Hi, I'd like you to start on a home training glove for people whose hand is weak or stiff after a stroke. It's an air-driven glove that closes and opens the fingers, with a small pump unit beside it on the table. We sell online, so every set travels by parcel, and many buyers are older people who send back anything that leaks, rattles or confuses them. The first version is the left hand, size XXL: palm 35 mm thick, fingers measured inside from the web 88 mm (index), 93 (middle and ring), 75 (little) and 68 (thumb). Plan on 20,000 sets a year. It's a mid-priced product, so cost matters, but a return hurts more.

Each finger should curl by at least 140° in total along its length, the thumb by 80°, and open flat but never past flat. A stroke either way may take 7 s. It has to move a slack or mildly stiff hand and hold a 250 g ball. The user must be able to leave out any finger, with the other hand and no tools. We want three modes, nine levels, gentle warmth at 41 °C on the back of the hand, and one key that stops everything and lets the hand go slack even if the electronics hang. Nothing may stand more than 30 mm off the skin. Keep the unit within 130 mm square and 60 high with its leads unplugged, with the hand free to rest half a metre away. The whole set should weigh 500 g. Electrically it's rated 3.7 V and 7 W, charges at 5 V over USB-C, and lasts two 20-minute sessions. It also takes the 2.5 mm plug of our sensing glove. It must survive the courier and a fall off the table.

You can use our usual suppliers: sheet metal, cut-and-sew, machined parts, all the common plastics and rubber processes, castings, springs, circuit boards, printing and catalogue components.

## Design

**What the hand asks for**

The ball is the easy load. A fifth of 250 g is 0.5 N per finger. It acts at most 120 mm from the first moving hinge, so 0.06 N m is enough. A stiff hand has no fixed figure, so I take as much torque as 30 mm of height allows, in both directions. For parcels and falls I assume 200 g of deceleration.

**Pushing and pulling with one part**

Cords drawn by motors need a pair for each finger. At a lever of 10 mm, 0.28 N m means 28 N of pull, pressed into weak joints. A plain inflatable sleeve closes the hand but goes limp under vacuum, so it can't open it.

A corrugated tube on the back of each finger does both. A strip that doesn't stretch ties down its underside. Pressure lengthens the tube and curls the finger, and vacuum shortens it and straightens the finger.

The folds are 20 mm over the crests and 13 at the roots, with a 0.5 wall. That gives a mean bore of 15.5 mm, or 189 mm². The tube's axis lies 14 mm above the strip's underside.
- Closing at 105 kPa: 20 N × 14 mm = 0.28 N m.
- Opening at 55 kPa of vacuum: 10.4 N × 14 mm = 0.15 N m.

Folds of 14 over 9 mm with an 11 mm arm would open with only 0.05 N m, before their own stiffness is taken off.

**Where each finger bends**

Fold groups sit 25 mm apart. Index, middle and ring have seven, little finger and thumb five. The first one or two lie on the back of the hand and hardly move.
- Index, middle and ring: five moving hinges of 36°, 180° in all.
- Little finger: four of 40°, 160°.
- Thumb: three of 25° and one of 34°, 109°.

The moving groups are blown in a resting curl of 15° or 30°, so their stiffness is shared between opening and closing. I estimate that it takes 0.09 N m at 30° from rest. The outer joints therefore have only about 0.055 N m left for opening when the finger is nearly flat. That is the weakest point of the drive.

**Tube, strip and clips**

The tube is soft PVC of 95 Shore A, stiff enough for the folds to stay in line under pressure. It is blow moulded in 23 lengths of five kinds, solvent-cemented into five tubes. Each lap is 6 mm long and lies inside a clip, where nothing bends.

The strip is moulded TPU with a bending web 21 × 1.2 mm. Its lengths join by tongues 14 × 1.2 mm, welded and sewn through: 20 N over 16.8 mm² is 1.2 MPa. ABS clips snap into the strip's rails and hold the tube's necks, but seal nothing. So a clip can come off without opening the air path.

**Leaving a finger out**

Five electric valves of 0.15 A at 6 V would add 4.5 W to a 7 W budget. A hand valve for each finger costs no power and shows its state: lever along the tube is open, across is shut. An acetal plug turns in a soft TPE seat.

A plain plug would shut the air into its finger, which would then stay stiff after the stop key. So a groove down the plug's side, 2.5 mm wide and 0.7 deep, joins a shut finger to the room under the valve. It lies on one side only: a dot on the lever points to the finger when the valve is open, and shows that the plug is in the right way round.

The levers are 28 mm long and the four in the row before the manifold stand 20 apart, so two neighbours can't both reach 90°. With one fully across, the next stops at about 60°, but its bore is already covered by about 50°. The groove reaches 24° from its middle and the finger's port 25°, so they meet from 41° on, before the bore is covered, and no place of the lever shuts air in. At 60° their middles are 30° apart, and they overlap by 19°, or 1 mm.

**One pump, two directions, one stop**

A second pump would add 71 g. Two three-way solenoid valves add 30 g and reverse a single diaphragm pump. With both valves off, the pump draws from the glove; with both on, it fills it. A third, normally open valve vents the glove whenever its current fails. The power key has its own touch chip and cuts pump, valves and heater without the controller. A relief valve opens at 110 kPa, below the pump's 120.

**Cloth, warmth and going flat**

A 2 mm neoprene panel wraps the 35 mm hand and carries manifold and finger drives. The finger stalls are 1.5 mm neoprene bands, cut as wedges toward the palm so that they close up in a curl. The stalls are open under the first phalanx, and no side seam crosses the gripping side.

A woven tape 6 × 0.5 mm runs along the palm side of each finger. It is sewn with the finger straight, so it goes taut there and stops over-extension.

The heater is a self-limiting 1.1 W film, 50 × 28 mm, between manifold and finger drives. It has a thermistor and a 42 °C cut-out. A woven lining keeps it off the skin.

**A table unit that survives the courier**

Two ABS shells make a case 115 mm square and 53 high. The 71 g pump sees 139 N at 200 g. Its motor lies in a rubber sleeve under a clamp, and ribs stand 0.5 mm clear of its head, so they touch it only in a fall. The 42 g cell sees 82 N, shared by two ribs of the lid.

At the end of a fist the pump, solenoids and vent valve take 0.81 A at 6 V. I estimate 1.8 A from the cell at 3.7 V, or 6.7 W. The heater pauses while the glove fills.

The hose turns into the left wall by a bayonet. The heater's keyed plug and the sensing glove's 2.5 mm plug don't fit each other's sockets. The display has nine level marks, the modes and five touch keys.

**Making 20,000 sets**

Injection moulding suits the rigid parts; the clips alone number 520,000 a year. They are drawn along the finger, so the neck's seat needs no side core. Cloth, foam and most films are die-cut. The light mask is laser-cut, because its windows are too fine for a steel rule. Pump, electric valves, cell, heater, tubes and connectors are bought.

**Putting it together and opening it again**

1. The heater is stuck to the back panel, and the lining and the empty manifold base are sewn to it. Strips, stalls and base blocks follow.
2. The bellows are cemented, leak-tested and clipped in.
3. The welded air distributor goes into the manifold base, with four valve bodies on short tubes before its front edge, and the cover is screwed on. The thumb's valve and the five levers follow. Once its hose is on, the glove is held at 105 kPa, first with all levers open, then with all turned as far across as they go.
4. In the unit, the air parts are joined first, then laid in and clamped. The power board comes next.
5. A 135 mm twelve-wire link lets the lid lie on its back behind the base while the link is plugged in.

Four screws behind the rubber feet open the case for service, so the feet have to be peeled off first, and so does the label, which lies across the seam.

**Check against the brief**

- Palm: met; 40 mm outside, less two layers of 2 mm and the 1 mm lining, leaves 35 mm. Under the ball of the thumb a third layer and the hook tape take 3 mm more, so the hooked wrist band has to be let out by that much.
- Finger lengths: met; the stalls are 88, 93, 75 and 68 mm long inside, with tips that reach 15, 20 or 27 mm past the last hinge.
- Curl: the hinges allow 160° to 180°, thumb 109°. The stalls' bands touch at about 31° a joint and must squash beyond that, so reaching the full curl is to be tested.
- Flat, never past: stopped by the tapes; to be tested.
- Stroke: estimated 4 s closing and 6 s opening; to be tested.
- Slack or mildly stiff hand: not shown. The 4 s are reckoned against 0.15 N m, the full 0.28 comes after about 10 s, and the outer joints open with about 0.055 near flat. Which torque does a mildly stiff finger need? If it is more, the folds must change.
- Ball: 0.06 N m needed, about 0.19 left after the folds' stiffness; grip to be tested.
- Finger left out by hand: met for the four valves in the row, but the second of two neighbours stops at about 60°, shut but short of its click. Not shown for the thumb: its valve hangs on soft tubes, so its holder must also take the 60 N mm or so that turn the lever.
- Modes and levels: shown on the display; their control is to be tested.
- Height off the skin: missed. The finger drives keep to it, with 24.5 mm at the clips plus 2 mm of cloth. But the thumb's valve hangs on its tubes beside the hand, with its lever up to about 40 mm off the skin, and the tube loop behind it stands out further. Before release, a holder sewn to the back panel must keep both within 30 mm; its place has to be worked out, and it adds a part and some weight.
- Unit size: met, 115 × 115 × 53 mm.
- Reach: met, hose 0.75 m and heater lead 0.8 m.
- Mass: missed. I estimate just under 575 g; pump, cell and electric valves alone are 150 g. A smaller pump or cell would cost stroke time or session time, so I see no cheap way to save 75 g: may the set weigh about 575 g?
- Power: not shown; 6.7 W at 3.7 V is an estimate only 0.3 W below the limit. On a low cell 2.2 A × 3.2 V = 7.0 W leaves no margin, so both are to be measured; if either is over 7 W, the working pressure must come down.
- Two sessions: met on paper; 1.8 Ah at 2.2 A lasts 49 minutes.
- Stop key: to be tested. The vent valve empties the fingers whose hand valves are open, and the groove in the plug empties those whose valves are shut, even where a neighbour stops the lever at 60°. The groove adds a leak path: with the lever open, only 2.2 mm of the seat parts it from the air on either side, and that seal has to be tested too.
- 41 °C, parcel and table falls: to be tested.
- USB-C and 2.5 mm plug: met; the USB-C socket is a component of the power board and isn't drawn.
- Cost: not costed; parts and labour have to be priced before release.
- Leaks, rattles, confusion: each glove is held at pressure, but the unit's air path, rattling after a fall and use by older people are still to be tested.

The weak spots are the 18 cemented laps, the 18 strip welds and thin places in the blown folds. Each tube is leak-tested before it is fitted. Its joint to the base block is cemented after that, and is tested when the finished glove is held at pressure; with the levers across, the same test finds a valve plug put in back to front. The relief valve opens only 5 kPa above working pressure, so samples of each delivery must open above 105 and below 120 kPa.

One change named above isn't in the model yet: it still lacks the holder for the thumb's valve and its tube loop.

design.py (build123d, millimetres) builds the pieces and their assembly, and ends with product, the parts list, where each made piece names the folder of its shop programs. Its other words: bodies: what moves as one, the first standing still; joins: how the copies of a body hold; joints: a tree, each at 0 in the pose drawn; stops: copies that meet at the end of a range; cables: drawn only; order: each copy with the way it comes from, and how far; show: about six seconds of the product at work; slings: cloth or cord fast to two bodies; yearly: how many are made in a year; spec: the ratings, loads, sizes and flows of such a product; drives: what moves each axis; tools: tool points with their payload. Part 1 of 3:

FILE: design.py
"""Pneumatic hand rehabilitation glove, left hand, size XXL, with its table pump unit."""

import math
from functools import cache

from build123d import *


DRAFT, SLIM_DRAFT = 1, 0.6
SUBTRACT = Mode.SUBTRACT
LOW = (Align.CENTER, Align.CENTER, Align.MIN)

# Actuators. Y runs along the finger; z = 0 is the cloth, in which the hinges lie.
PITCH, CLIP_L, CLIP_W, TOP_H, AXIS_H, CLIP_WALL = 25, 9, 15, 24.5, 14, 1.1
FREE = PITCH - CLIP_L
CREST_D, ROOT_D, FOLDS, CREST_R, ROOT_R = 20, 13, 4, 0.9, 0.5
NECK_D, SKIN = 11, 0.5
JOINT_Y, JOINT_L, JOINT_D, JOINT_FLAT, JOINT_PORT = -2.5, 6.7, NECK_D - 2 * SKIN - 0.1, 0.6, 7  # the bellows' spigot, from the middle of a clip
SEAT_D, LEAD_IN, THROAT = NECK_D + 0.1, 0.3, NECK_D - 1.4
PAD_W, PAD_T, PAD_REAR, PAD_FRONT, RAIL_L, RAIL_H, RAIL_SLOPE, LIP_L = 22, 2, -8, 7, 10, 5.6, 16, 6
WEB_W, WEB_T, WEB_R, RAMP = 21, 1.2, 5, 1.5
LAP_W, LAP_L, STITCH_ROW_X = 14, 9, 3
STUD_D, STUD_AT, STUD_END = 3, (4, -1), -6  # the strip's end in the base block
FOOT_W, FOOT_T, FOOT_PLAY, CATCH_W, CATCH_H = 17.4, 1.5, 0.2, 2, 0.6
BLOCK_W, BLOCK_L, BLOCK_PORT_H, TAB_L, TAB_T = 19, 18, 10.8, 5.5, 1.4
STITCH_D, TAB_STITCH_X, SOLE_STITCH_X = 1.5, 4, 2.3  # holes for the thread
BLOCK_REAR = CLIP_L / 2 - BLOCK_L
NOSE_Y, NOSE_R, CHIN_R, SOLE_W = 12, 11, 2.5, 9.6
STRAIGHT, SLIGHT, BENT = 0, 15, 30  # the curl in which the glove rests without air; each group of folds is blown in its share of it
LONG_BACK, SHORT_BACK = (STRAIGHT, STRAIGHT, SLIGHT), (STRAIGHT, SLIGHT)  # the groups from the base block over the back of the hand and the first hinge

# Tubes 4 x 7 on the glove, 3 x 5 in the pump unit and 2.5 x 5 to the sensor, and their barbs: stem, bead, length, bore
TUBE, INNER_TUBE, SENSOR_TUBE = (4, 7), (3, 5), (2.5, 5)
BARB, SMALL_BARB, SENSOR_BARB = (4.6, 5, 8, 2.4), (3.5, 3.9, 6.5, 1.6), (3, 3.3, 6.5, 1.2)
BARB_L, SMALL_L, BORE = BARB[2], SMALL_BARB[2], BARB[3]

# The glove lies on its wrist band and the tip of its index finger. In its frame X runs to the thumb, Y to the fingers, and z = 0 is the back of the hand.
TILT, ROLL, BACK_H = 13, 14, 53
GLOVE = Pos(0, 0, BACK_H) * Rot(TILT, 0, 0) * Rot(0, ROLL, 0)
CUFF_T, CLOTH_T, HOOK_T, HAND_T = 2, 1.5, 1, 40
CREASE_R, FACET = 12, 9
STALL_W, STALL_H, STALL_R, SEAM, SEAM_RIDGE, TIP_R, SKIRT_H = 26, 20, 5, 0.2, 0.8, 8.5, 2
# How far a stall's inside reaches beyond the last hinge. From the web, that fits an index of 88, a middle and a ring finger of 93, a little finger of 75 and a thumb of 68
SHORT_TIP, MEDIUM_TIP, LONG_TIP = 15, 20, 27
# Each finger: place of its base, heading, roll, bends from the base out, how many of these lie on the hand's back, whole range, tip
FINGERS = {
    "little": ((-35, 56), 11, -8, (*SHORT_BACK, SLIGHT, BENT, BENT), 1, 160, LONG_TIP),
    "ring": ((-11.5, 50), 5, 0, (*LONG_BACK, SLIGHT, BENT, BENT, BENT), 2, 180, MEDIUM_TIP),
    "middle": ((13.5, 60), 1, 0, (*LONG_BACK, SLIGHT, SLIGHT, BENT, BENT), 2, 180, MEDIUM_TIP),
    "index": ((35, 56), -6, 0, (*LONG_BACK, SLIGHT, SLIGHT, BENT, BENT), 2, 180, SHORT_TIP),
    "thumb": ((67, 48), -25, 42, (*SHORT_BACK, SLIGHT, SLIGHT, BENT), 1, 100, MEDIUM_TIP),
}
WRIST_BAND, TAPE_T, TACK = (20, 48), 0.5, 4  # the wrist band's edges; the check tapes, and their tacks from an edge
PANEL_SEAM, SIDE_R, HEEL_R, STRAP_R = 90, 7, 12, 6

# Hand valves and manifold
VALVE_PITCH, VALVE_Y, PORT_H = 20, 4, 8
THUMB_VALVE, THUMB_VALVE_HEADING, THUMB_VALVE_ROLL = (66, -4, -1), 8, 22
BARREL_D, BARREL_LOW, BARREL_TOP = 11, 6, 6.5
PLUG_D, COLLAR_D, PLUG_CORE, BEAD, STOP_H, LUG_ANGLE = 6.2, 8, 3.6, 0.45, 3, 30
LINER_D, LINER_FLATS, LINER_GRIP, PLUG_GRIP = 8.3, 7.6, 0.15, 0.25  # the grips squeeze the seat's wall by a sixth
LINER_LOW, LINER_TOP, COLLAR_Z = -3, 2.4, 4.6  # squeezed, the seat grows 1 longer and fills 82% of the room under the collar
LINER_PORT, LINER_PORT_Z = 2.7, -0.25  # its ports rise into line as it grows
DETENT_D, DETENT_R, DETENT_H = 1.6, 3.6, 1  # ribs on the collar spread the body's two posts by 0.15: about 60 N mm to leave open or shut
PLUG_FOOT, PLUG_END, SLIT_W, SLIT_TOP = PLUG_D / 2 - 0.06, -BARREL_LOW - 1.5, 1.6, LINER_LOW
GROOVE_X, GROOVE_D = 4.3, 3.8  # the round groove in the plug's side that vents a shut finger: 2.5 wide and 0.7 deep
HUB_TOP, HUB_BORE, LEVER_L, LEVER_W, LEVER_BLEND = 13, 6, 28, 4.2, 3
MANIFOLD_W, MANIFOLD_FRONT, MANIFOLD_REAR, MANIFOLD_H, MANIFOLD_R, MANIFOLD_WALL = 75, -2, -32, 14, 11, 1.3
FIELD_INSET, FIELD_H = 2.2, 0.3  # the raised field on the manifold's cover
GALLERY_Y, GALLERY_L, GALLERY_W, GALLERY_H, GALLERY_WALL = -22, 66, 7, 7, 1.3
REAR_PORT_X, REAR_STEM, LOOP_Y, HOSE_TURN_R = 20, 7, -63, 9
DIRECTOR_H, LID_SPIGOT_H = 0.4, 0.8  # the lid's energy director has 90 degrees at its tip
COVER_SCREWS, COVER_SEAT, COVER_BOSS_Z, DRIVER_D = [(-VALVE_PITCH, -14), (VALVE_PITCH, -14)], 4.4, 6, 5
# Six bar tacks round the manifold's floor, clear of the tubes; a snag of 20 N on the hose gives 4 N at a hole
BASE_STITCHES = [(side * x, y) for side in (-1, 1) for x, y in ((25, -12), (25, -17), (27.5, -27), (31, -23))] + [(0, -6), (4, -6), (8, -28), (12, -28)]
TONGUE_W, TONGUE_FRONT, TONGUE_REAR, TONGUE_NECK = MANIFOLD_W - 3, -9, MANIFOLD_REAR + 1, (-10, 24)  # the cloth under the manifold
# The heater lies between the manifold's and the base blocks' stitches, 5 clear of the nearest
HEATER_AT, HEATER_W, HEATER_L, HEATER_T, HEM, LINING_T = (5, 14), 50, 28, 0.4, 3, 1
TAIL_X, TAIL_W, TAIL_NOTCH_Y, LEAD_GRIP, LEAD_GRIP_AT, LEAD_D = -7.5, 5, -20, (20, 4.4, 2.9), (-14, -27.5), 2.4
VALVE_X = [(k - 1.5) * VALVE_PITCH for k in range(4)]
COIL_AT, COIL_R = (8, 88), 40

# Pump unit. Its frame has z = 0 on the table and the front toward -Y.
UNIT = Pos(172, 92, 0)
CASE, CASE_R, CASE_TOP, CASE_BOTTOM, SEAM_Z, WALL, CASE_DRAFT = 115, 16, 53, 2.5, 27, 1.5, 1.5
DOME_Z, DOME_SIDE, DOME_END, BOTTOM_R = 34, 11.5, 18, 6
LIP_H, SKIRT, SIDE_WALL, SEAM_WALL = 2, 1.1, 2, 2.3
PANEL_W, PANEL_L, PANEL_R, PANEL_T, FILM_T = 89, 71, 2.5, 0.5, 0.15
RECESS = CASE_TOP - PANEL_T - 2 * FILM_T
FLOOR, CEILING = CASE_BOTTOM + WALL, RECESS - WALL
LABEL_X, LABEL_W, LABEL_LOW, LABEL_HIGH, LABEL_T = -10, 50, 17, 6, 0.2
JACK_X, JACK_Z, JACK_HOLE = 35, 22, 4.5
VENTS, VENT_L, VENT_W = [(-44, -20 + k * 4) for k in range(5)], 10, 1.6  # in the floor, for the pump's air and the warmth
KEYS = [(-33.5, -16), (-22.5, -26.5), (0, -26.5), (22.5, -26.5), (33.5, -16)]  # mode, plus, power, minus, heat
DIGIT_PITCH, DIGIT_Y, DIGIT_W, DIGIT_H, STROKE = 13.6, 19, 9, 12.5, 1.6
LEVEL_Y, LEVEL_R, LEVEL_STEP, MODE_Y, PAUSE_Y = -9.5, 55, 5.8, 6, -2.5
KEY_D, KEY_STROKE = 9, 0.8
GRID_W, GRID_FRONT, GRID_REAR, GRID_WALL = 57, -14.5, 29, 1.1
CORNERS = [(x * 45, y * 45) for x in (-1, 1) for y in (-1, 1)]
BOSS_D, PILOT_D, CLEAR_D, WELL_D, LUG_Z, RIB = 6, 2.4, 3.2, 6.2, 14, 1.3  # for 2.9 thread-forming screws
SMALL_BOSS, SMALL_PILOT, SMALL_CLEAR, SMALL_WELL = 4.6, 1.75, 2.4, 4.8  # for 2.2 thread-forming screws
PUMP_AT, PUMP_S, PUMP_H, PUMP_L, PUMP_PORT, PUMP_PORT_H = (50, -13, 17.5), 24.3, 40, 51, 4.85, 25.6
MOTOR_TAG = 8.8  # the motor's two tags, from its axis
PUMP_PLAY, PUMP_STOP_X, PUMP_STOP_W, FENCE_Y, FENCE_L, FENCE_TOP = 0.5, 46.5, 4.5, (-23.5, 4), 6, 8.5  # the ribs over and round the pump's head
SOLENOID_X, SOLENOID_W, SOLENOID_H, SOLENOID_L, SOLENOID_HEAD = -15, 15, 13, 20, 9
SOLENOID_PLAY, SOLENOID_STOP_L, SOLENOID_STOP_TOP = 0.3, 10, 22  # the ribs before and behind their frames
AIR_Y, AIR_Z, AIR_D, SOCKET_D, SOCKET_L, DRAW_X, SENSE_X, FLANGE_X = 34.5, 11.9, 6, 6.4, 9, -35.5, -27, -49
VENT_VALVE, RELIEF_D, RELIEF_L, RELIEF_PLAY, RELIEF_CUP_H, COLLAR_BARB_D = (20, 10, 10.5), 8, 11, 0.3, 3, 5
AIR_EAR, AIR_EAR_T, AIR_CRADLES = (-31, 7.5), 2, (-39.8, -21)
CELL_AT, CELL_D, CELL_L, CELL_EAR = (-5, -45, 14.6), 18.5, 69, 15.5  # 18650 with its protection
CELL_BAY, CELL_STOP = 70, 2.4  # the bay for a protected 18650, and the rib at each end
CELL_SADDLES, SADDLE_W, SADDLE_T, CELL_PLAY = (-28.5, 17), 14, 1.1, 0.2  # the lid's ribs over the cell, from its middle
PUMP_CLAMP_X, PUMP_EAR, PUMP_CLAMP_T, CLAMP_Y, CLAMP_EAR, CLAMP_T, EAR = 12, 18, 1.6, 4, 13.5, 2, 3.5
BUSH_BORE, BUSH_D, BUSH_L, BUSH_SQUEEZE = 23.6, 27.2, 12, 0.15  # the rubber sleeve round the pump's motor
FOAM_W, FOAM_L, FOAM_T = 12, 18, 2  # pump head, solenoids and cell each squeeze a pad by a third
HEATER_JACK_Y, JACK_S, JACK_L, JACK_NOSE, JACK_PLAY, JACK_STOP = 20, 6, 12.2, 2.5, 0.2, 1.8
MIRROR_D, PHONE_L = 2.5, 14  # the mirror glove's phone plug
NOSE_D, NOSE_FLAT, SHROUD_D, CONTACT_D, CONTACT_R, CONTACT_L, LEAD_PLUG_L = 4.4, 1.5, 6, 0.7, 1.2, 6, 14  # the heater's keyed plug
BOARD_T, POWER_Z, DISPLAY_Z, DISPLAY_W, DISPLAY_L = 1.2, 18.5, 44, 86, 66
POWER_OUTLINE = [(-21, 25), (-9, 25), (-9, 17), (37, 17), (37, 54.6), (-21, 54.6)]
POWER_SCREWS, USB_X, SENSOR_AT = [(-4.5, 21.5), (33, 21.5), (33, 50.5), (-4.5, 50.5)], 14, (-15.5, 46)
DISPLAY_SCREWS = [(x * 39, y * 29) for x in (-1, 1) for y in (-1, 1)]
GRID_PEGS = [(x * (GRID_W / 2 - 2), 0.5) for x in (-1, 1)]
INNER, JACK_FACE = CASE / 2 - SIDE_WALL - 0.5, CASE / 2 - JACK_NOSE - JACK_PLAY
MOUTH_X, SOCKET_OUT, FLANGE_D, FLANGE_T = 2.4 - INNER, SOCKET_D + 2.8, 12, 2  # the air socket
PORT_Y = PUMP_AT[1] + PUMP_PORT_H
HEAD_X, HEAD_Y = PUMP_AT[0] - PUMP_S / 2, PUMP_AT[1] + (PUMP_H - PUMP_S) / 2  # the middle of the pump's head
LUGS = {
    "pump": [(PUMP_CLAMP_X, PUMP_AT[1] + way * PUMP_EAR) for way in (-1, 1)],
    "solenoids": [(SOLENOID_X + way * CLAMP_EAR, CLAMP_Y) for way in (-1, 1)],
    "cell": [(CELL_AT[0], CELL_AT[1] + CELL_EAR)],
}
AIR_SCREW = (AIR_EAR[0], AIR_Y + AIR_EAR[1])
# JST series: pitch, length beyond the pins' pitches, depth, height
JST = {"ZH": (1.5, 1.5, 3.5, 4.5), "PH": (2, 1.9, 4.5, 6), "XH": (2.5, 2.4, 5.75, 7)}
# Sockets on the power board, no two alike: series, pins, place, turn
SOCKETS = {"pump": ("PH", 2, (3.5, 20.2), 0), "valves": ("PH", 6, (14.8, 20.2), 0), "mirror": ("ZH", 2, (25.6, 20.2), 0),
           "cell": ("XH", 3, (32.5, 41), 90), "heater": ("PH", 3, (33.5, 30.3), 90), "link": ("PH", 12, (-6.5, 28.5), 0)}
DISPLAY_SOCKET = (SOCKETS["link"][2][0], -18.5)


def sin(angle):
    return math.sin(math.radians(angle))


def cos(angle):
    return math.cos(math.radians(angle))


def tan(angle):
    return math.tan(math.radians(angle))


def point(place, x=0, y=0, z=0):
    return (place * Pos(x, y, z)).position


def way(place, x=0, y=0, z=0):
    return point(place, x, y, z) - place.position


def post(x, y, root, tip, d, draft=SLIM_DRAFT):
    """A round boss or core pin along Z, d across at its tip and wider toward its root."""
    plane = Plane((x, y, root), z_dir=(0, 0, tip - root))
    return Solid.make_cone(d / 2 + abs(tip - root) * tan(draft), d / 2, abs(tip - root), plane)


def rib(x, y, root, tip, w, l, draft=SLIM_DRAFT):
    """A rib along Z, w by l at its tip and wider toward its root."""
    more = 2 * abs(tip - root) * tan(draft)
    return Solid.make_loft([Pos(x, y, z) * Wire.make_rect(w + m, l + m) for z, m in ((root, more), (tip, 0))], ruled=True)


def rod(start, along, d, length):
    return Solid.make_cylinder(d / 2, length, Plane(start, z_dir=along))


def pin(mouth, along, d, length, draft=SLIM_DRAFT):
    """A cored hole or a drafted round, d across at its mouth and narrower further on."""
    return Solid.make_cone(d / 2, d / 2 - length * tan(draft), length, Plane(mouth, z_dir=along))


def barb(start, along, size=BARB, root=1):
    """A hose barb that begins at start; its stem reaches back by root."""
    stem, bead, length, bore = size
    with BuildPart() as nipple:
        with BuildSketch(Plane.XZ):
            Polygon((0, -root), (stem / 2, -root), (stem / 2, 0), (stem / 2 - 0.05, length - 3.4), (bead / 2 - 0.05, length - 3), (bore / 2 + 0.8, length), (0, length), align=None)
        revolve(axis=Axis.Z)
    return Plane(start, z_dir=along) * nipple.part


def barb_bore(start, along, deeper, size=BARB):
    """The bore of that barb, from its tip to so far behind its start."""
    return pin(Vector(start) + Vector(along) * size[2], -Vector(along), size[3], size[2] + deeper)


# ---------------------------------------------------------------- actuators

def step_before(bend):
    """The frame of the clip before, seen from a clip."""
    return Pos(0, -PITCH / 2, 0) * Rot(bend, 0, 0) * Pos(0, -PITCH / 2, 0)


def clip_frames(start, bends):
    frames = [start]
    for bend in bends:
        frames.append(frames[-1] * step_before(bend).inverse())
    return frames


@cache
def stations(finger):
    """The frames of a finger's base block, clips and tip cap."""
    (x, y), heading, roll, bends, *_ = FINGERS[finger]
    drop = CREASE_R * (1 - cos(roll)) + FACET * abs(sin(roll))
    return clip_frames(GLOVE * Pos(x, y, -drop) * Rot(0, 0, heading) * Rot(0, roll, 0), bends)


def fold_frame(bend, s):
    """Square to the bellows, s from the middle of a group of folds; Z is its axis."""
    place = Pos(0, s, 0)
    if bend:
        radius = FREE / 2 / tan(bend / 2)
        place = Pos(0, 0, -radius / cos(bend / 2)) * Rot(-bend * s / FREE, 0, 0) * Pos(0, 0, radius)
    return Pos(0, PITCH / 2, 0) * Rot(-bend / 2, 0, 0) * place * Pos(0, 0, AXIS_H) * Rot(-90, 0, 0)


def folds(bend, inset):
    """A group of folds between two clips, or what lies so far within it: round crests and roots, and cones that run into them."""
    half_fold = FREE / FOLDS / 2
    spread = (fold_frame(bend, half_fold).position - fold_frame(bend, 0).position).length
    crest, root, neck = CREST_D / 2 - CREST_R, ROOT_D / 2 + ROOT_R, NECK_D / 2 + ROOT_R
    wrap = lambda low: math.degrees(math.atan2(crest - low, spread) + math.asin((CREST_R + ROOT_R) / math.hypot(crest - low, spread)))
    wraps = [0, wrap(neck), *[wrap(root)] * (2 * FOLDS - 2), wrap(neck), 0]
    skin, rims = [], []
    for k, (before, after) in enumerate(zip(wraps, wraps[1:])):
        centre, radius, outward = (crest, CREST_R - inset, 1) if k % 2 else (root if before and after else neck, ROOT_R + inset, -1)
        arc = [(centre + outward * radius * cos(a), 0, radius * sin(a)) for a in (-before, (after - before) / 2, after)]
        place = fold_frame(bend, k * half_fold - FREE / 2)
        skin.append(place * Face.revolve(Edge.make_three_point_arc(*arc), 360, Axis.Z))
        rims += [place * Pos(0, 0, z) * Edge.make_circle(r) for r, _, z in arc[::2]]
    skin += [Face.make_surface_from_curves(*pair) for pair in zip(rims[1:-1:2], rims[2::2])]
    return Solid(Shell(skin + [Face(Wire(rim)) for rim in (rims[0], rims[-1])]))


def bellows_skin(bends, inset=0, rear=0):
    """The outside of a length of bellows, or what lies so far within it; its socket runs on by rear."""
    frames, neck, spigot = clip_frames(Location(), bends), NECK_D / 2 - inset, JOINT_D / 2 - inset
    cone, end, flat = JOINT_Y - inset / 4, JOINT_Y + JOINT_L - inset, NECK_D / 2 - JOINT_FLAT - inset
    with BuildPart() as front:
        with BuildSketch(Plane.XY.offset(AXIS_H)):
            Polygon((0, -CLIP_L / 2), (neck, -CLIP_L / 2), (neck, cone - 1), (spigot, cone), (spigot, end - 0.6), (spigot - 0.3, end), (0, end), align=None)
        revolve(axis=Axis((0, 0, AXIS_H), (0, 1, 0)))
        with Locations((spigot - JOINT_FLAT, cone - 0.5 - inset, AXIS_H)):
            Box(NECK_D, CLIP_L, NECK_D, align=(Align.MIN, Align.MIN, Align.CENTER), mode=SUBTRACT)
    with BuildPart() as socket:
        add(rod((0, CLIP_L / 2, AXIS_H), (0, -1, 0), 2 * neck, CLIP_L / 2 - JOINT_Y + rear))
        if bends[0] != STRAIGHT:  # the base block's seat is plain
            with Locations((flat, JOINT_Y + JOINT_L - 1.5 + inset, AXIS_H)):
                Box(NECK_D, 2 * CLIP_L, NECK_D, align=(Align.MIN, Align.MAX, Align.CENTER), mode=SUBTRACT)
    with BuildPart() as skin:
        add([frame * folds(bend, inset) for frame, bend in zip(frames, bends)])
        add([frame * rod((0, -CLIP_L / 2, AXIS_H), (0, 1, 0), 2 * neck, CLIP_L) for frame in frames[1:-1]])
        add([socket.part, frames[-1] * front.part])
    return skin.part


def port(bends):
    """The frame of the hole in the spigot's end."""
    return clip_frames(Location(), bends)[-1] * Pos(0, JOINT_Y + JOINT_L, AXIS_H)


def bellows(bends, shut=False):
    """A length of a finger's bellows over one hinge: a socket behind, and a spigot in front whose flat clocks the next length's curve."""
    # The lengths are solvent-cemented into one tube for each finger, which is leak-tested before it is fitted
    # Each spigot goes in to its shoulder and laps 6 (180 mm2) inside a clip, where nothing bends; pressure swells it into its socket, and vacuum pulls with 7 N: 0.04 MPa.
    with BuildPart() as length:
        add(bellows_skin(bends))
        add(bellows_skin(bends, SKIN, rear=1), mode=SUBTRACT)
        add(pin((0, JOINT_Y - 0.3, AXIS_H), (0, 1, 0), NECK_D + 1, 2, 59), mode=SUBTRACT)  # the socket's lead-in
        if not shut:
            add(port(bends) * rod((0, 0, 0), (0, -1, 0), JOINT_PORT, 1), mode=SUBTRACT)
    return length.part


def make_back_bellows():
    return bellows(LONG_BACK)


def make_short_back_bellows():
    return bellows(SHORT_BACK)


def make_knuckle_bellows():
    return bellows([SLIGHT])


def make_finger_bellows():
    return bellows([BENT])


def make_tip_bellows():
    return bellows([BENT], shut=True)


def across(y):
    """The plane square to the finger at y; it faces the wrist."""
    return Plane.XZ.offset(-y)


def clip_section(y):
    with BuildSketch(across(y)) as section:
        with Locations((0, (PAD_T + TOP_H) / 2)):
            Rectangle(CLIP_W, TOP_H - PAD_T)
        fillet(section.vertices().group_by(Axis.Y)[-1], 0.8)
    return section.sketch


def foot():
    """Two hooks that lie under an anchor's rails, with a lead-in below."""
    with BuildPart() as flanges:
        with BuildSketch(across(-CLIP_L / 2)) as hooks:
            with Locations((0, PAD_T + FOOT_T / 2)):
                Rectangle(FOOT_W, FOOT_T)
            chamfer(hooks.vertices().group_by(Axis.Y)[0], 0.8)
        extrude(amount=-CLIP_L, taper=SLIM_DRAFT)
    return flanges.part


def clip_pockets(y, width=CLIP_W, floor=PAD_T, waist=4.4):
    """What is cored out above and below a neck's seat."""
    with BuildSketch(across(y)) as pockets:
        with Locations((0, (floor + TOP_H) / 2)):
            Rectangle(width - 2 * CLIP_WALL, TOP_H - floor - 2 * CLIP_WALL)
        with Locations((0, AXIS_H)):
            Circle(NECK_D / 2 + CLIP_WALL, mode=SUBTRACT)
            if waist:
                Rectangle(width, 2 * waist, mode=SUBTRACT)
    return pockets.sketch


def seat(side, depth=CLIP_L / 2, d=SEAT_D, draft=SLIM_DRAFT):
    """A neck's seat with its lead-in, from the rear (-1) or front (1) face of a clip."""
    mouth, along = Vector(0, side * CLIP_L / 2, AXIS_H), Vector(0, -side, 0)
    return Solid.make_cone(d / 2 + LEAD_IN, d / 2, LEAD_IN, Plane(mouth, z_dir=along)).fuse(pin(mouth + along * LEAD_IN, along, d, depth - LEAD_IN, draft))


def make_clip():
    """Straddles a neck and seals nothing. Its legs spring in to pass the anchor's rails; squeezed again, it lifts off."""
    rear, throat_z = -CLIP_L / 2, AXIS_H - 4
    with BuildPart() as clip:
        extrude(clip_section(rear), amount=-CLIP_L, taper=SLIM_DRAFT)
        add(foot())
        extrude(clip_pockets(-rear).faces().sort_by(Axis.Z)[-1], amount=CLIP_L - CLIP_WALL, taper=SLIM_DRAFT, mode=SUBTRACT)
        with BuildSketch(across(-rear)):
            Polygon((0, 0), (CLIP_W / 2 - 1.3, 0), (CLIP_W / 2 - 1.3, throat_z - 2.5), (THROAT / 2, throat_z), (THROAT / 2, AXIS_H), (0, AXIS_H), align=None)
            mirror(about=Plane.YZ)
        extrude(amount=CLIP_L, taper=SLIM_DRAFT, mode=SUBTRACT)
        add([seat(1), pin((0, -rear, AXIS_H), (0, -1, 0), SEAT_D + 0.15, CLIP_L)], mode=SUBTRACT)
    return clip.part


def nose_outline(inset):
    with BuildSketch(Plane.YZ) as side:
        low = PAD_T + CATCH_H + 0.5 + inset
        Polygon((-CLIP_L, low - 0.3), (NOSE_Y - inset, low + 0.1), (NOSE_Y - inset, TOP_H + 0.3 - inset), (-CLIP_L, TOP_H + 0.3 - inset), align=None)
        fillet(side.vertices().group_by(Axis.X)[-1].sort_by(Axis.Y)[-1], NOSE_R - inset)
        fillet(side.vertices().group_by(Axis.X)[-1].sort_by(Axis.Y)[0], CHIN_R - inset)
    return side.sketch


def stitch_holes(x, *ys):
    return [rod((side * x, y, -0.5), (0, 0, 1), STITCH_D, PAD_T + TAB_T + 1) for side in (-1, 1) for y in ys]


def sole_holes():
    return stitch_holes(SOLE_STITCH_X, -(CLIP_L + TAB_L) / 2)


def make_tip_cap():
    """The bellows' closed spigot is cemented into it. It slides into the last anchor's rails, and the heel of its sole is bar-tacked through anchor and stall."""
    # The thrust of 20 N tips it with 0.24 N m; the sole's toe bears 14 ahead of the tacks, which hold 17 N down
    rear = -CLIP_L / 2
    with BuildPart() as room:
        extrude(clip_pockets(rear, floor=PAD_T + 1.2), amount=-NOSE_Y - CLIP_L, taper=SLIM_DRAFT)
        add([seat(-1, CLIP_L / 2 + JOINT_Y), pin((0, JOINT_Y, AXIS_H), (0, 1, 0), JOINT_D + 0.2, NOSE_Y - JOINT_Y)])
        extrude(nose_outline(1.3), amount=CLIP_W, both=True, mode=Mode.INTERSECT)
    with BuildPart() as cap:
        extrude(clip_section(rear), amount=rear - NOSE_Y - 1, taper=SLIM_DRAFT)
        extrude(nose_outline(0), amount=CLIP_W, both=True, mode=Mode.INTERSECT)
        add(foot())
        with BuildSketch(across(rear)) as sole:
            with Locations((0, PAD_T + TAB_T / 2)):
                Rectangle(SOLE_W, TAB_T)
        extrude(sole.sketch, amount=TAB_L, taper=SLIM_DRAFT)
        with BuildSketch(across(rear)) as toe:
            with Locations((0, PAD_T + 1)):
                Rectangle(SOLE_W, 2)
        extrude(toe.sketch, amount=rear - NOSE_Y + CHIN_R, taper=SLIM_DRAFT)
        add([room.part, *sole_holes()], mode=SUBTRACT)
    return cap.part


def block_bore():
    return barb_bore((0, BLOCK_REAR, BLOCK_PORT_H), (0, -1, 0), 1.5)


def studs(play=0):
    return [rod((side * STUD_AT[0], STUD_AT[1], 0), (0, 0, 1), STUD_D + play, WEB_T + TAB_T + 3 * play) for side in (-1, 1)]


def tab_holes():
    return stitch_holes(TAB_STITCH_X, BLOCK_REAR - TAB_L / 2, (CLIP_L + TAB_L) / 2) + studs(0.1)


def make_base_block():
    """The bellows' socket is cemented into its seat, against a shoulder. Its floor takes the two studs on the anchor strip's end; its tabs are sewn to the back panel, the front one through the strip."""
    front, parting = CLIP_L / 2, BLOCK_REAR + 1
    with BuildPart() as block:
        with BuildSketch(across(parting)) as section:
            with Locations((0, TOP_H / 2)):
                Rectangle(BLOCK_W, TOP_H)
            fillet(section.vertices().group_by(Axis.Y)[-1], 1)
        extrude(section.sketch, amount=parting - front, taper=SLIM_DRAFT)
        fillet(block.edges().group_by(Axis.Y)[-1].sort_by(Axis.Z)[-1], 0.6)
        extrude(section.sketch, amount=1, taper=20)
        for y, z, reach in ((parting, 0, 1 + TAB_L), (front, WEB_T, -TAB_L)):
            with BuildSketch(across(y)) as tab:
                with Locations((0, z + TAB_T / 2)):
                    Rectangle(LAP_W, TAB_T)
            extrude(tab.sketch, amount=reach, taper=SLIM_DRAFT)
        add(barb((0, BLOCK_REAR, BLOCK_PORT_H), (0, -1, 0)))
        extrude(clip_pockets(front, BLOCK_W - 0.3, WEB_T + TAB_T - CLIP_WALL, 0), amount=BLOCK_L - 1.5, taper=SLIM_DRAFT, mode=SUBTRACT)
        with BuildSketch(across(front)) as channel:  # the strip's channel
            Rectangle(LAP_W + 0.6, 2 * WEB_T)
        extrude(channel.sketch, amount=front - STUD_END + 0.3, taper=SLIM_DRAFT, mode=SUBTRACT)
        add([seat(1, front - JOINT_Y, SEAT_D + 0.2, DRAFT), pin((0, JOINT_Y, AXIS_H), (0, -1, 0), THROAT + 0.2, JOINT_Y - BLOCK_REAR - 1.5, DRAFT), block_bore(), *tab_holes()], mode=SUBTRACT)
    return block.part


RAIL_LIP, RAIL_X, LIP_Z = CLIP_W / 2 + 0.2, FOOT_W / 2 + FOOT_PLAY, PAD_T + FOOT_T + FOOT_PLAY


def sloped(side, inner, outer, low, top, long):
    """A block on one side of a pad, so long at its top; its ends slope enough to draw from the mould where the strip falls away."""
    rows = [(low, 0, 2 * (top - low) * tan(RAIL_SLOPE)), (top, 2 * (top - low) * tan(SLIM_DRAFT), 0)]
    return Solid.make_loft([Pos(side * (inner + outer) / 2, 0, z) * Wire.make_rect(outer - inner - less, long + more) for z, less, more in rows], ruled=True)


def lip_windows():
    """The mould reaches up through the pad to form the underside of each rail's lip"""
    return [sloped(side, RAIL_LIP - 0.1, RAIL_X + 0.1, -0.5, LIP_Z, LIP_L + 0.1) for side in (-1, 1)]


def pad(lapped):
    """The strip's thick part, with two rails whose lips hold a clip. The last of a length has a recess below for the next one's tongue."""
    end = CLIP_L / 2 + FOOT_PLAY / 2
    with BuildPart() as part:
        with BuildSketch(Plane.YZ):
            Polygon((PAD_REAR - RAMP, 0), (PAD_FRONT, 0), (PAD_FRONT, PAD_T), (PAD_REAR, PAD_T), (PAD_REAR - RAMP, WEB_T), align=None)
        extrude(amount=PAD_W / 2, both=True)
        add([sloped(side, RAIL_X, PAD_W / 2, PAD_T, RAIL_H, RAIL_L) for side in (-1, 1)])
        add([sloped(side, RAIL_LIP, RAIL_X + 1, LIP_Z, RAIL_H, LIP_L - 2 * (RAIL_H - LIP_Z) * tan(RAIL_SLOPE)) for side in (-1, 1)])
        chamfer([edge for edge in part.edges().group_by(Axis.Z)[-1].filter_by(Axis.Y) if abs(abs(edge.center().X) - RAIL_X) > 0.5], 0.6)
        add(lip_windows(), mode=SUBTRACT)
        with BuildSketch(*[Plane.YZ.offset(side * (SOLE_W + CATCH_W + 0.8) / 2) for side in (-1, 1)]):  # a stop behind each leg and a catch before it
            Polygon((-end - 1.9, PAD_T), (-end, PAD_T), (-end - tan(RAIL_SLOPE), PAD_T + 1), (-end - 1.6, PAD_T + 1), align=None)
            Polygon((end, PAD_T), (end + 2, PAD_T), (end + 0.6, PAD_T + CATCH_H), (end, PAD_T + CATCH_H), align=None)
        extrude(amount=CATCH_W / 2, both=True)
        with BuildSketch(Plane.XY.offset(PAD_T)):  # grooves for the stitches, which also pass through the lap
            with GridLocations(2 * STITCH_ROW_X, 0, 2, 1):
                SlotOverall(RAIL_L + 2, 0.8, rotation=90)
        extrude(amount=-0.2, mode=SUBTRACT)
        if lapped:
            with Locations((0, PAD_FRONT - LAP_L / 2, 0)):
                Box(LAP_W + 0.2, LAP_L + 0.2, WEB_T, align=LOW, mode=SUBTRACT)
    return part.part


def web(bend, width, tongue=None):
    """The strip's thin part behind a pad, which bends. It ends at the pad before, or narrows to a tongue that reaches back to y = tongue of that step."""
    hinge, reach, before = -PITCH / 2, WEB_R * tan(bend / 2), step_before(bend)
    half = [(0, PITCH / 2 - reach), (width / 2, PITCH / 2 - reach)]
    half += [(width / 2, PAD_FRONT), (0, PAD_FRONT)] if tongue is None else [(width / 2, PAD_FRONT + 3.5), (LAP_W / 2, PAD_FRONT), (LAP_W / 2, tongue), (0, tongue)]
    with BuildPart() as part:
        with BuildSketch(Plane(before)):
            Polygon(*half[::-1], align=None)
            mirror(about=Plane.YZ)
        extrude(amount=WEB_T)
        with BuildSketch(across(hinge + reach)) as section:
            Rectangle(width, WEB_T, align=(Align.CENTER, Align.MIN))
        extrude(amount=hinge + reach - PAD_REAR + RAMP)
        if bend:
            revolve(section.sketch, Axis((0, hinge + reach, -WEB_R), (1, 0, 0)), bend)
    return part.part


def anchor(bends):
    """A length of the anchor strip over one hinge, about its first pad. The one on the back of the hand begins with two studs in the base block."""
    # Each tongue is welded by high frequency into the pad before it, and sewn through with the stall
    # The strip is nowhere thinner than its web, and a lap ends 5.5 short of the hinge. The folds' thrust of 20 N gives 1.2 MPa in a tongue, 0.16 in a weld and 2.4 on the studs; flexing adds 4.3 in the web.
    frames, first = clip_frames(step_before(bends[0]), bends), bends[0] == STRAIGHT
    with BuildPart() as strip:
        add(web(STRAIGHT, LAP_W, STUD_END) if first else web(bends[0], WEB_W, PAD_FRONT - LAP_L))
        add([frame * pad(lapped=frame is frames[-1]) for frame in frames[1:]])
        if first:
            add([frame * web(bend, WEB_W) for frame, bend in zip(frames[2:], bends[1:])])
            add([frames[0] * stud for stud in studs()])
    return strip.part


def make_back_anchor():
    return anchor(LONG_BACK)


def make_short_back_anchor():
    return anchor(SHORT_BACK)


def make_anchor():
    return anchor([SLIGHT])


def make_finger_anchor():
    return anchor([BENT])


# ---------------------------------------------------------------- cloth

def allowance(angle, radius, t):
    return math.radians(abs(angle)) * (radius + t / 2)


def rolled(angle, radius, t, share=1):
    centre = t + radius if angle > 0 else -radius
    return Pos(0, 0, centre) * Rot(0, -angle * share, 0) * Pos(0, 0, -centre)


def flats(chain, t):
    """Where the flats of a pattern lie. A bend: (frame of the line where it starts, X across it; angle, + is up; inner radius)."""
    places = [Location()]
    for line, angle, radius in chain:
        places.append(places[-1] * line * rolled(angle, radius, t) * Pos(-allowance(angle, radius, t), 0, 0) * line.inverse())
    return places


def parallel(line, t, *rows):
    """Bends side by side, each (flat before it, angle, inner radius), and how far from the line each starts and ends."""
    chain, marks = [], [0]
    for flat, angle, radius in rows:
        chain.append((line * Pos(marks[-1] + flat, 0, 0), angle, radius))
        marks += [marks[-1] + flat, marks[-1] + flat + allowance(angle, radius, t)]
    return chain, marks[1:]


def on(place, x, y, r=0):
    """A corner of a pattern, given in another frame."""
    return (*tuple(point(place, x, y))[:2], r)


def landing(place, x, y, z, r=0):
    """The corner of a pattern that comes to lie at x, y, z."""
    return (*tuple(point(place.inverse(), x, y, z))[:2], r)


def draped(outline, chains, t):
    """A flat pattern, corners (x, y, radius), rolled round its bends."""
    with BuildSketch() as pattern:
        Polygon(*[corner[:2] for corner in outline], align=None)
        for x, y, r in outline:
            if r:
                fillet(pattern.vertices().sort_by_distance((x, y, 0))[0], r)
    whole = pattern.sketch.face()
    beyond = lambda face, line, x, side: face.split(Plane(point(line, x), z_dir=way(line, side))).face()
    with BuildPart() as cloth:
        base = whole
        for chain in chains:
            base = beyond(base, chain[0][0], 0, -1)
        add(Solid.extrude(base, (0, 0, t)))
        for chain in chains:
            rest, places = whole, flats(chain, t)
            for k, (line, angle, radius) in enumerate(chain):
                length, steps, ribs = allowance(angle, radius, t), max(4, round(abs(angle) / 12)), []
                for step in range(steps + 1):
                    cut = rest.intersect(line * Edge.make_line((length * step / steps, -500), (length * step / steps, 500)))
                    ends = [point(line.inverse(), *v).Y for edge in cut.edges() for v in edge.vertices()]
                    corners = [(0, min(ends), 0), (0, max(ends), 0), (0, max(ends), t), (0, min(ends), t)]
                    ribs.append(places[k] * line * rolled(angle, radius, t, step / steps) * Wire.make_polygon(corners))
                add(Solid.make_loft(ribs))
                rest = beyond(rest, line, length, 1)
                flat = beyond(rest, chain[k + 1][0], 0, -1) if k + 1 < len(chain) else rest
                add(places[k + 1] * Solid.extrude(flat, (0, 0, t)))
    return cloth.part


def blank(arms, holes=()):
    """A blank of several arms, each (its place in the flat, the bends that carry it, pattern), with round holes (x, y, diameter) in the part that stays flat."""
    with BuildPart() as cloth:
        for place, carriers, (outline, chains, t) in arms:
            add(flats(carriers, t)[-1] * place * draped(outline, chains, t))
        for x, y, d in holes:
            add(rod((x, y, 0), (0, 0, 1), d, t), mode=SUBTRACT)
    return cloth.part


def arm(pattern):
    return Location(), [], pattern


def mirrored(half):
    return [*half, *[(-x, y, r) for x, y, r in half[::-1]]]


# A stall is open under the first phalanx, and holds the finger by bands and a pocket. Its back is sewn to the anchor strip while it lies flat, and its side seams are overlocked after.
# No seam crosses the gripping side; here a blank spans one hinge at most
PALM_X, BACK_X, CORNER = STALL_W / 2 - STALL_R, STALL_W / 2 - CLOTH_T - SEAM, (-90, STALL_R - CLOTH_T)
SHOULDER_X = PALM_X + allowance(*CORNER, CLOTH_T)
WINGS = [parallel(Rot(0, 0, turn) * Pos(PALM_X, 0), CLOTH_T, (0, *CORNER))[0] for turn in (0, 180)]


def mitre(depth):
    """Half a band's length so far under its back; the wedges between the bands close as the finger curls."""
    return PITCH / 2 - (max(depth, STALL_R) + 1) * tan(BENT / 2)


def band_pattern(mouth=False):
    """From the back round the finger to the seam on the other shoulder. The first band's rear edge is square: it is the stall's mouth, and lies in the web."""
    wall, low = STALL_H - 2 * STALL_R, STALL_H - STALL_R
    chain, at = parallel(Pos(PALM_X, 0), CLOTH_T, (0, *CORNER), (wall, *CORNER), (2 * PALM_X, *CORNER))
    depths = [(-PALM_X - BACK_X, 0), *zip(at[1:], (STALL_R, low, STALL_H, STALL_H, low)), (at[5] + wall, STALL_R), (at[5] + low + SEAM_RIDGE, 0)]
    rear = [(PALM_X + x, -mitre(depth), 0) for x, depth in ((depths[0], depths[-1]) if mouth else depths)]
    return rear + [(PALM_X + x, mitre(depth), 0) for x, depth in depths[::-1]], [chain], CLOTH_T


def skirt_pattern():
    """The back over the first phalanx, with its edges turned down."""
    return mirrored([(SHOULDER_X + SKIRT_H, side * mitre(0), 1.5) for side in (-1, 1)]), WINGS, CLOTH_T


def tip_shape(tip):
    """The middle of a stall's round nose; the rise of its palm side toward it, and that side's length."""
    nose = tip + CLOTH_T - TIP_R - PITCH / 2
    run, drop = nose + mitre(STALL_H), STALL_H - TIP_R
    return nose, math.degrees(math.atan2(drop, run) - math.asin(TIP_R / math.hypot(run, drop))), math.sqrt(run ** 2 + drop ** 2 - TIP_R ** 2)


def tip_patterns(tip):
    """Two wings turn down as the sides, and a leaf folds over the fingertip and back under it; they are overlocked along both edges."""
    t, rim, side, (nose, rise, palm) = CLOTH_T, TIP_R + SEAM_RIDGE, SHOULDER_X - STALL_R, tip_shape(tip)
    over, at = parallel(Pos(0, nose) * Rot(0, 0, 90), t, (0, rise - 180, TIP_R - t))
    wing = [(SHOULDER_X, -mitre(0), 0), (side + STALL_H + SEAM_RIDGE / cos(rise), -mitre(STALL_H), 0), (side + TIP_R + rim * tan(45 - rise / 2), nose + rim, rim),
            (SHOULDER_X + SEAM, nose + rim, 0), (SHOULDER_X + SEAM, nose - SEAM, 0)]
    leaf = [(PALM_X - SEAM, nose - 1, 0), (PALM_X - SEAM, nose + 0.5, 0), (BACK_X, nose + at[1] / 3, 0), (BACK_X, nose + at[1] + palm, 0)]
    return [(mirrored(wing), WINGS, t), (mirrored(leaf), [over], t)]


def spanning(rear, bend, front):
    """The arms of a blank over two steps; its back runs on across their hinge, on the strip's radius."""
    reach = PITCH / 2 - WEB_R * tan(bend / 2)
    fold, at = parallel(Pos(0, reach) * Rot(0, 0, 90), CLOTH_T, (0, -bend, WEB_R - CLOTH_T))
    long = 2 * reach + at[1]
    back = mirrored([(PALM_X - SEAM, y, 0) for y in (mitre(0) - 1, long - mitre(0) + 1)])
    return [arm(rear), arm((back, [fold], CLOTH_T)), *[(Pos(0, long), fold, pattern) for pattern in front]]


def root_sleeve_arms():
    return spanning(skirt_pattern(), SLIGHT, [band_pattern(mouth=True)])


def stall_tip_arms(tip):
    return spanning(band_pattern(), BENT, tip_patterns(tip))


def make_root_sleeve():
    return blank(root_sleeve_arms())


def make_middle_sleeve():
    return draped(*band_pattern())


def make_short_stall_tip():
    return blank(stall_tip_arms(SHORT_TIP))


def make_stall_tip():
    return blank(stall_tip_arms(MEDIUM_TIP))


def make_long_stall_tip():
    return blank(stall_tip_arms(LONG_TIP))


def finger_line(finger):
    (x, y), heading, *_ = FINGERS[finger]
    return Pos(x, y, 0) * Rot(0, 0, heading)


def crease(finger):
    """The line beside the little finger or thumb at which the back of the hand falls away; X points outward."""
    roll = FINGERS[finger][2]
    return finger_line(finger) * Rot(0, 0, 180 * (roll < 0)) * Pos(-CREASE_R * abs(sin(roll)) - FACET * cos(roll), 0, 0)


LEFT_ROLL, RIGHT_ROLL, LEFT_FACET = -FINGERS["little"][2], FINGERS["thumb"][2], FACET + 4
LEFT_WALL = (HAND_T - CREASE_R * (1 - cos(LEFT_ROLL)) - LEFT_FACET * sin(LEFT_ROLL) - SIDE_R * (cos(LEFT_ROLL) + sin(LEFT_ROLL)) - HEEL_R * (1 - sin(LEFT_ROLL))) / cos(LEFT_ROLL)
THENAR_R = (HAND_T - CUFF_T - HOOK_T - CREASE_R * (1 - cos(RIGHT_ROLL)) - 2 * FACET * sin(RIGHT_ROLL)) / (1 + cos(RIGHT_ROLL))
LEFT, LEFT_AT = parallel(crease("little"), CUFF_T, (0, -LEFT_ROLL, CREASE_R - CUFF_T), (LEFT_FACET, -90, SIDE_R - CUFF_T), (LEFT_WALL, LEFT_ROLL - 90, HEEL_R - CUFF_T))
RIGHT, RIGHT_AT = parallel(crease("thumb"), CUFF_T, (0, -RIGHT_ROLL, CREASE_R - CUFF_T), (2 * FACET, RIGHT_ROLL - 180, THENAR_R - CUFF_T))
FIRST_HINGE, SECOND_HINGE = 1.5 * PITCH, 2.5 * PITCH


DRIVER_HOLES = [(x, y, DRIVER_D) for x, y in COVER_SCREWS]


def tongue_outline(notch=()):
    """The cloth under the manifold, from left to right"""
    w = TONGUE_W / 2
    return [(-w, TONGUE_FRONT, 3), (-w, TONGUE_REAR, MANIFOLD_R - 1), *notch, (w, TONGUE_REAR, MANIFOLD_R - 1), (w, TONGUE_FRONT, 3)]

def back_panel_arms():
    """The black back of the hand. It wraps both edges, and the little finger's side runs on as the wrist band; a tongue carries the manifold, with a notch for the heater's tail."""
    left, right, band, under = crease("little"), crease("thumb"), flats(LEFT, CUFF_T)[-1], CUFF_T - HAND_T + CUFF_T
    seam = on(left, -0.5, -31)[0]
    outline = [on(right, -1, -66), on(right, RIGHT_AT[1] + 1, -62), on(right, RIGHT_AT[2] - 2, -54, 2),
               on(right, RIGHT_AT[3] + 2, -44), on(right, RIGHT_AT[3] + 26, -44, 5), on(right, RIGHT_AT[3] + 26, -8, 5), on(right, RIGHT_AT[3] + 3, 14),
               on(right, RIGHT_AT[2] - 4, FIRST_HINGE), on(right, -1, FIRST_HINGE), (56, PANEL_SEAM, 0), (seam, PANEL_SEAM, 0),
               on(left, -0.5, -FIRST_HINGE), on(left, LEFT_AT[2] - 0.5, -FIRST_HINGE), on(left, LEFT_AT[3] + 1, -35), on(left, LEFT_AT[5] + 3, -8),
               landing(band, 0, WRIST_BAND[1], under), *[landing(band, 87, y, under, 9) for y in WRIST_BAND[::-1]],
               on(left, LEFT_AT[5] + 3, 54), on(left, LEFT_AT[2] - 0.5, 60), on(left, -1, 65)]
    notch = [(TAIL_X + side * (TAIL_W / 2 + 1), y, r) for side, y, r in ((-1, TONGUE_REAR, 1), (-1, TAIL_NOTCH_Y, 1), (1, TAIL_NOTCH_Y, 1), (1, TONGUE_REAR, 1))]
    neck_left, neck_right = ([(x, 0, 0), (x, TONGUE_FRONT, 0)] for x in TONGUE_NECK)
    return [arm((outline, [LEFT, RIGHT], CUFF_T)), arm(([*neck_left, *tongue_outline(notch), *neck_right[::-1]], [], CUFF_T))]


def make_back_panel():
    return blank(back_panel_arms(), DRIVER_HOLES)


def knuckle_panel_pattern():
    """The blue cloth over the knuckles, with a web between each two fingers; it turns down beside the index."""
    ring, middle, index = (finger_line(finger) for finger in ("ring", "middle", "index"))
    side, at = parallel(index * Pos(4, 0, 0), CLOTH_T, (0, -85, 6.5))
    edge, web = PAD_W / 2, SECOND_HINGE + 22
    start = (PANEL_SEAM - FINGERS["index"][0][1]) + 2
    outline = [(on(crease("little"), -0.5, -31)[0], PANEL_SEAM, 0), (on(index, 3, start)[0], PANEL_SEAM, 0), on(index, 4 + at[1] + 12, start + 2, 3),
               on(index, 4 + at[1] + 12, SECOND_HINGE - 3), on(index, 3.5, SECOND_HINGE), on(index, -edge, SECOND_HINGE), on(index, -edge, web + 2, 2),
               on(middle, edge, web - 2, 2), on(middle, edge, SECOND_HINGE), on(middle, -edge, SECOND_HINGE), on(middle, -edge, web - 7, 2),
               on(ring, edge, web + 2, 2), on(ring, edge, SECOND_HINGE), on(ring, -edge, SECOND_HINGE), on(ring, -edge, web - 2, 2),
               on(crease("little"), -0.5, -web + 9, 2), on(crease("little"), -0.5, -FIRST_HINGE)]
    return outline, [side], CLOTH_T


def make_knuckle_panel():
    return draped(*knuckle_panel_pattern())


WEB_Y, TAIL_AT, TAIL_HEADING, TAIL_RISE = 108, (53, 46), -125, 42
HOOK_PATCH, PAD_SEAM, THREAD_D = GLOVE * Pos(56, 60) * Rot(0, 0, -20), GLOVE * Pos(77, 104) * Rot(0, 0, 23), 0.5


def strap_pattern():
    """Sewn to the little finger's edge, drawn across the palm and up between thumb and index, and hooked on the back of the hand."""
    t = CLOTH_T
    tail_line, web_line = Pos(*TAIL_AT) * Rot(0, 0, TAIL_HEADING), Pos(0, WEB_Y) * Rot(0, 0, 90)
    tail, tail_at = parallel(tail_line, t, (0, TAIL_RISE, 5), (16, -TAIL_RISE, 5))
    down, down_at = parallel(web_line, t, (0, -90, STRAP_R), (HAND_T + HOOK_T - 2 * STRAP_R, -90, STRAP_R))
    palm = flats(down, t)[-1]
    heel = Pos(0, 0, -CUFF_T - HOOK_T) * flats(LEFT, CUFF_T)[-1] * crease("little") * Pos(LEFT_AT[5], 0, CUFF_T)
    heel_line = palm.inverse() * heel * Rot(0, 0, 180)
    up, up_at = parallel(heel_line, t, (0, LEFT_ROLL - 90, HEEL_R), (LEFT_WALL, -30, SIDE_R))
    under, neck = -HAND_T - HOOK_T, (55, 65)
    outline = [on(tail_line, tail_at[3] + 6, -9, 2), on(tail_line, tail_at[3] + 6, 6, 2), on(tail_line, -1, 6), (73, 69, 20), (85, WEB_Y - 7, 2),
               (neck[1], WEB_Y - 1, 0), (neck[1], WEB_Y + down_at[3] + 1, 0), landing(palm, 60, 70, under, 10), on(heel_line, -1, -34),
               on(heel_line, up_at[3] + 1, -38), on(heel_line, up_at[3] + 1, -16), on(heel_line, -1, -10), landing(palm, 42, 82, under, 10),
               (neck[0], WEB_Y + down_at[3] + 1, 0), (neck[0], WEB_Y - 1, 0), (48, 72, 0), on(tail_line, -1, -8), on(tail_line, tail_at[1] + 6, -5)]
    return outline, [tail, down + up], t


def make_strap():
    return draped(*strap_pattern())


def web_pad_pattern():
    """Doubles the strap where it runs through the web of the thumb."""
    line = Pos(60, 115) * Rot(0, 0, 65)
    outline = [(52, 105, 2), (68, 101, 12), (84, 94, 2), on(line, -1, -22), on(line, 27, 11, 3), on(line, -1, 8)]
    return outline, [[(line, -30, 20)]], CLOTH_T


def make_web_pad():
    return draped(*web_pad_pattern())


def make_hook_patch():
    with BuildPart() as patch:
        with BuildSketch():
            RectangleRounded(10, 30, 1)
        extrude(amount=HOOK_T)
    return patch.part


def make_hook_tape():
    with BuildPart() as tape:
        with BuildSketch():
            RectangleRounded(20, 25, 2)
        extrude(amount=HOOK_T)
    return tape.part


def make_heater():
    """A flat film with a film thermistor in its middle. Its tail rises through the tongue to the lead's moulded grip, which lies in a pocket of the manifold"""
    path = [(HEATER_AT[1], -CUFF_T), (TAIL_NOTCH_Y - 0.5, -CUFF_T), (LEAD_GRIP_AT[1], 0.5)]
    with BuildPart() as film:
        with BuildSketch(Plane.XY.offset(-CUFF_T)):
            with Locations(HEATER_AT):
                RectangleRounded(HEATER_W, HEATER_L, 4)
        extrude(amount=HEATER_T / 2, both=True)
        with BuildSketch(Plane.YZ.offset(TAIL_X)):
            Polygon(*[(y, z + HEATER_T / 2) for y, z in path], *[(y, z - HEATER_T / 2) for y, z in path[::-1]], align=None)
        extrude(amount=TAIL_W / 2, both=True)
        with BuildSketch():
            with Locations(LEAD_GRIP_AT):
                RectangleRounded(*LEAD_GRIP[:2], 1)
        extrude(amount=LEAD_GRIP[2])
    return film.part


def lining_arms():
    """Woven, so it hardly stretches. It backs the tongue and covers the heater with its tail, and is sewn round its hem: only cloth touches the skin"""
    (x, y), w, l, left, right = HEATER_AT, HEATER_W / 2 + HEM, HEATER_L / 2 + HEM, TAIL_X - TAIL_W / 2 - HEM, TONGUE_NECK[1]
    outline = [*tongue_outline(), (right, TONGUE_FRONT, 2), (right, y - l, 2), (x + w, y - l, 5), (x + w, y + l, 5), (x - w, y + l, 5), (x - w, y - l, 5), (left, y - l, 2), (left, TONGUE_FRONT, 2)]
    return [arm((outline, [], LINING_T))]


def make_lining():
    return blank(lining_arms(), DRIVER_HOLES)


# ---------------------------------------------------------------- hand valves and manifold

def sectors(angle):
    """Two opposite wedges on top of the barrel; each begins at the stop for open."""
    start = -45 - LUG_ANGLE / 2
    with BuildSketch(Plane.XY.offset(BARREL_TOP)) as wedges:
        with PolarLocations(0, 2):
            Polygon(*[(r * cos(start + angle * k / 2), r * sin(start + angle * k / 2)) for r, k in ((2, 0), (BARREL_D, 0), (BARREL_D, 1), (BARREL_D, 2), (2, 2))], align=None)
    return wedges.sketch


def liner(top, more=0):
    """The seat's outside or its pocket; two flats keep it from turning."""
    with BuildPart() as keyed:
        with BuildSketch(Plane.XY.offset(LINER_LOW)):
            Circle((LINER_D + more) / 2)
            Rectangle(LINER_FLATS + more, 2 * LINER_D, mode=Mode.INTERSECT)
        extrude(amount=top - LINER_LOW, taper=-SLIM_DRAFT)
    return keyed.part


def valve_pocket():
    """The seat's pocket, and under it the hole for the plug's foot with its lead-in."""
    lead_in = Solid.make_cone(PLUG_FOOT + 0.5, PLUG_FOOT + 0.1, 0.6, Plane((0, 0, LINER_LOW), z_dir=(0, 0, -1)))
    return liner(BARREL_TOP).fuse(lead_in, rod((0, 0, 0), (0, 0, -1), 2 * PLUG_FOOT + 0.2, BARREL_LOW))


def valve_bore(side):
    return barb_bore((0, side * BARREL_D / 2, 0), (0, side, 0), 2)


def make_valve_body():
    with BuildPart() as body:
        add([pin((0, 0, 0), (0, 0, z), BARREL_D, abs(z), DRAFT) for z in (-BARREL_LOW, BARREL_TOP)])
        add([barb((0, side * BARREL_D / 2, 0), (0, side, 0)) for side in (-1, 1)])
        add([valve_pocket(), valve_bore(-1), valve_bore(1)], mode=SUBTRACT)
        extrude(sectors(90 + LUG_ANGLE), amount=-STOP_H, mode=SUBTRACT)  # their ends stop the lugs at open and shut
        add([post(0, side * DETENT_R, BARREL_TOP, COLLAR_Z, DETENT_D + 0.05) for side in (-1, 1)], mode=SUBTRACT)  # the detent's grooves
    return body.part


def cross_bore(d, bore=BORE, z=0):
    return pin((0, d / 2 + 0.5, z), (0, -1, 0), bore, d + 1)


def liner_ports():
    return cross_bore(LINER_D, LINER_PORT, LINER_PORT_Z)


def liner_bore():
    return post(0, 0, LINER_TOP, LINER_LOW, PLUG_D - PLUG_GRIP - 0.06)


def make_valve_seat():
    """A soft sleeve that seals the plug"""
    with BuildPart() as bush:
        add(liner(LINER_TOP, LINER_GRIP))
        add([liner_bore(), liner_ports()], mode=SUBTRACT)
    return bush.part


def plug_cores():
    """The hollows above and below the cross hole, that hole, the slits that part the foot into four arms, and the vent's groove, which draws with them."""
    hollows = [post(0, 0, end, side * (BORE / 2 + 1.3), PLUG_CORE) for end, side in ((HUB_TOP, 1), (PLUG_END, -1))]
    slits = [rib(0, 0, PLUG_END, SLIT_TOP, SLIT_W, BARREL_D), rib(0, 0, PLUG_END, SLIT_TOP, BARREL_D, SLIT_W)]
    return [*hollows, cross_bore(PLUG_D), *slits, post(GROOVE_X, 0, PLUG_END, BORE / 2, GROOVE_D)]


def lever_outline(z):
    """A round hub that blends into two wings."""
    inset = (z - BARREL_TOP) * tan(DRAFT)
    with BuildSketch(Plane.XY.offset(z)) as lever:
        Circle(BARREL_D / 2 - inset)
        SlotOverall(LEVER_L - 2 * inset, LEVER_W - 2 * inset, rotation=90)
        fillet([corner for corner in lever.vertices() if 1 < abs(corner.Y) < BARREL_D / 2], LEVER_BLEND + inset)
    return lever.sketch


def make_valve_plug():
    """A greased plug, open with its lever along the tube. Its collar keeps the seat down; the four barbs of its foot snap under the body."""
    # The bore is covered from 46 degrees on, so two neighbours whose levers meet, at 60 degrees at the earliest, are both shut.
    # From 41 degrees on, the groove opens the finger's port to the room under the body, so no air is shut in. The dot on the lever marks the finger's end.
    r, low, collar = PLUG_FOOT, -BARREL_LOW, COLLAR_Z
    with BuildPart() as lugs:
        extrude(sectors(LUG_ANGLE), amount=collar - BARREL_TOP)
        Cylinder(BARREL_D / 2 - 0.2, 40, mode=Mode.INTERSECT)
    with BuildPart() as plug:
        with BuildSketch(Plane.XZ):
            Polygon((0, PLUG_END), (r - 0.1, PLUG_END), (r + BEAD, low - 0.5), (r + BEAD, low - 0.2), (r, low - 0.2), (r + (collar - low) * tan(SLIM_DRAFT), collar),
                    (COLLAR_D / 2, collar), (COLLAR_D / 2, BARREL_TOP), (0, BARREL_TOP), align=None)
        revolve(axis=Axis.Z)
        loft([lever_outline(BARREL_TOP), lever_outline(HUB_TOP)], ruled=True)
        fillet(plug.edges().group_by(Axis.Z)[-1], 0.7)
        with Locations((0, 0, BARREL_TOP - DETENT_H)):
            with PolarLocations(DETENT_R, 4):
                Cone(DETENT_D / 2 - 0.05, DETENT_D / 2, DETENT_H, align=LOW)
        add(lugs.part)
        add([post(0, 0, HUB_TOP, BARREL_TOP + 1.2, HUB_BORE - 0.2, DRAFT), *plug_cores()], mode=SUBTRACT)
        add(post(0, 10, HUB_TOP, HUB_TOP - 0.4, 1.6), mode=SUBTRACT)  # the dot
        add([rib(0, side * (LEVER_L + BARREL_D) / 4, BARREL_TOP, HUB_TOP - 1.5, LEVER_W - 2.6, 6) for side in (-1, 1)], mode=SUBTRACT)  # the wings are cored from below
    return plug.part
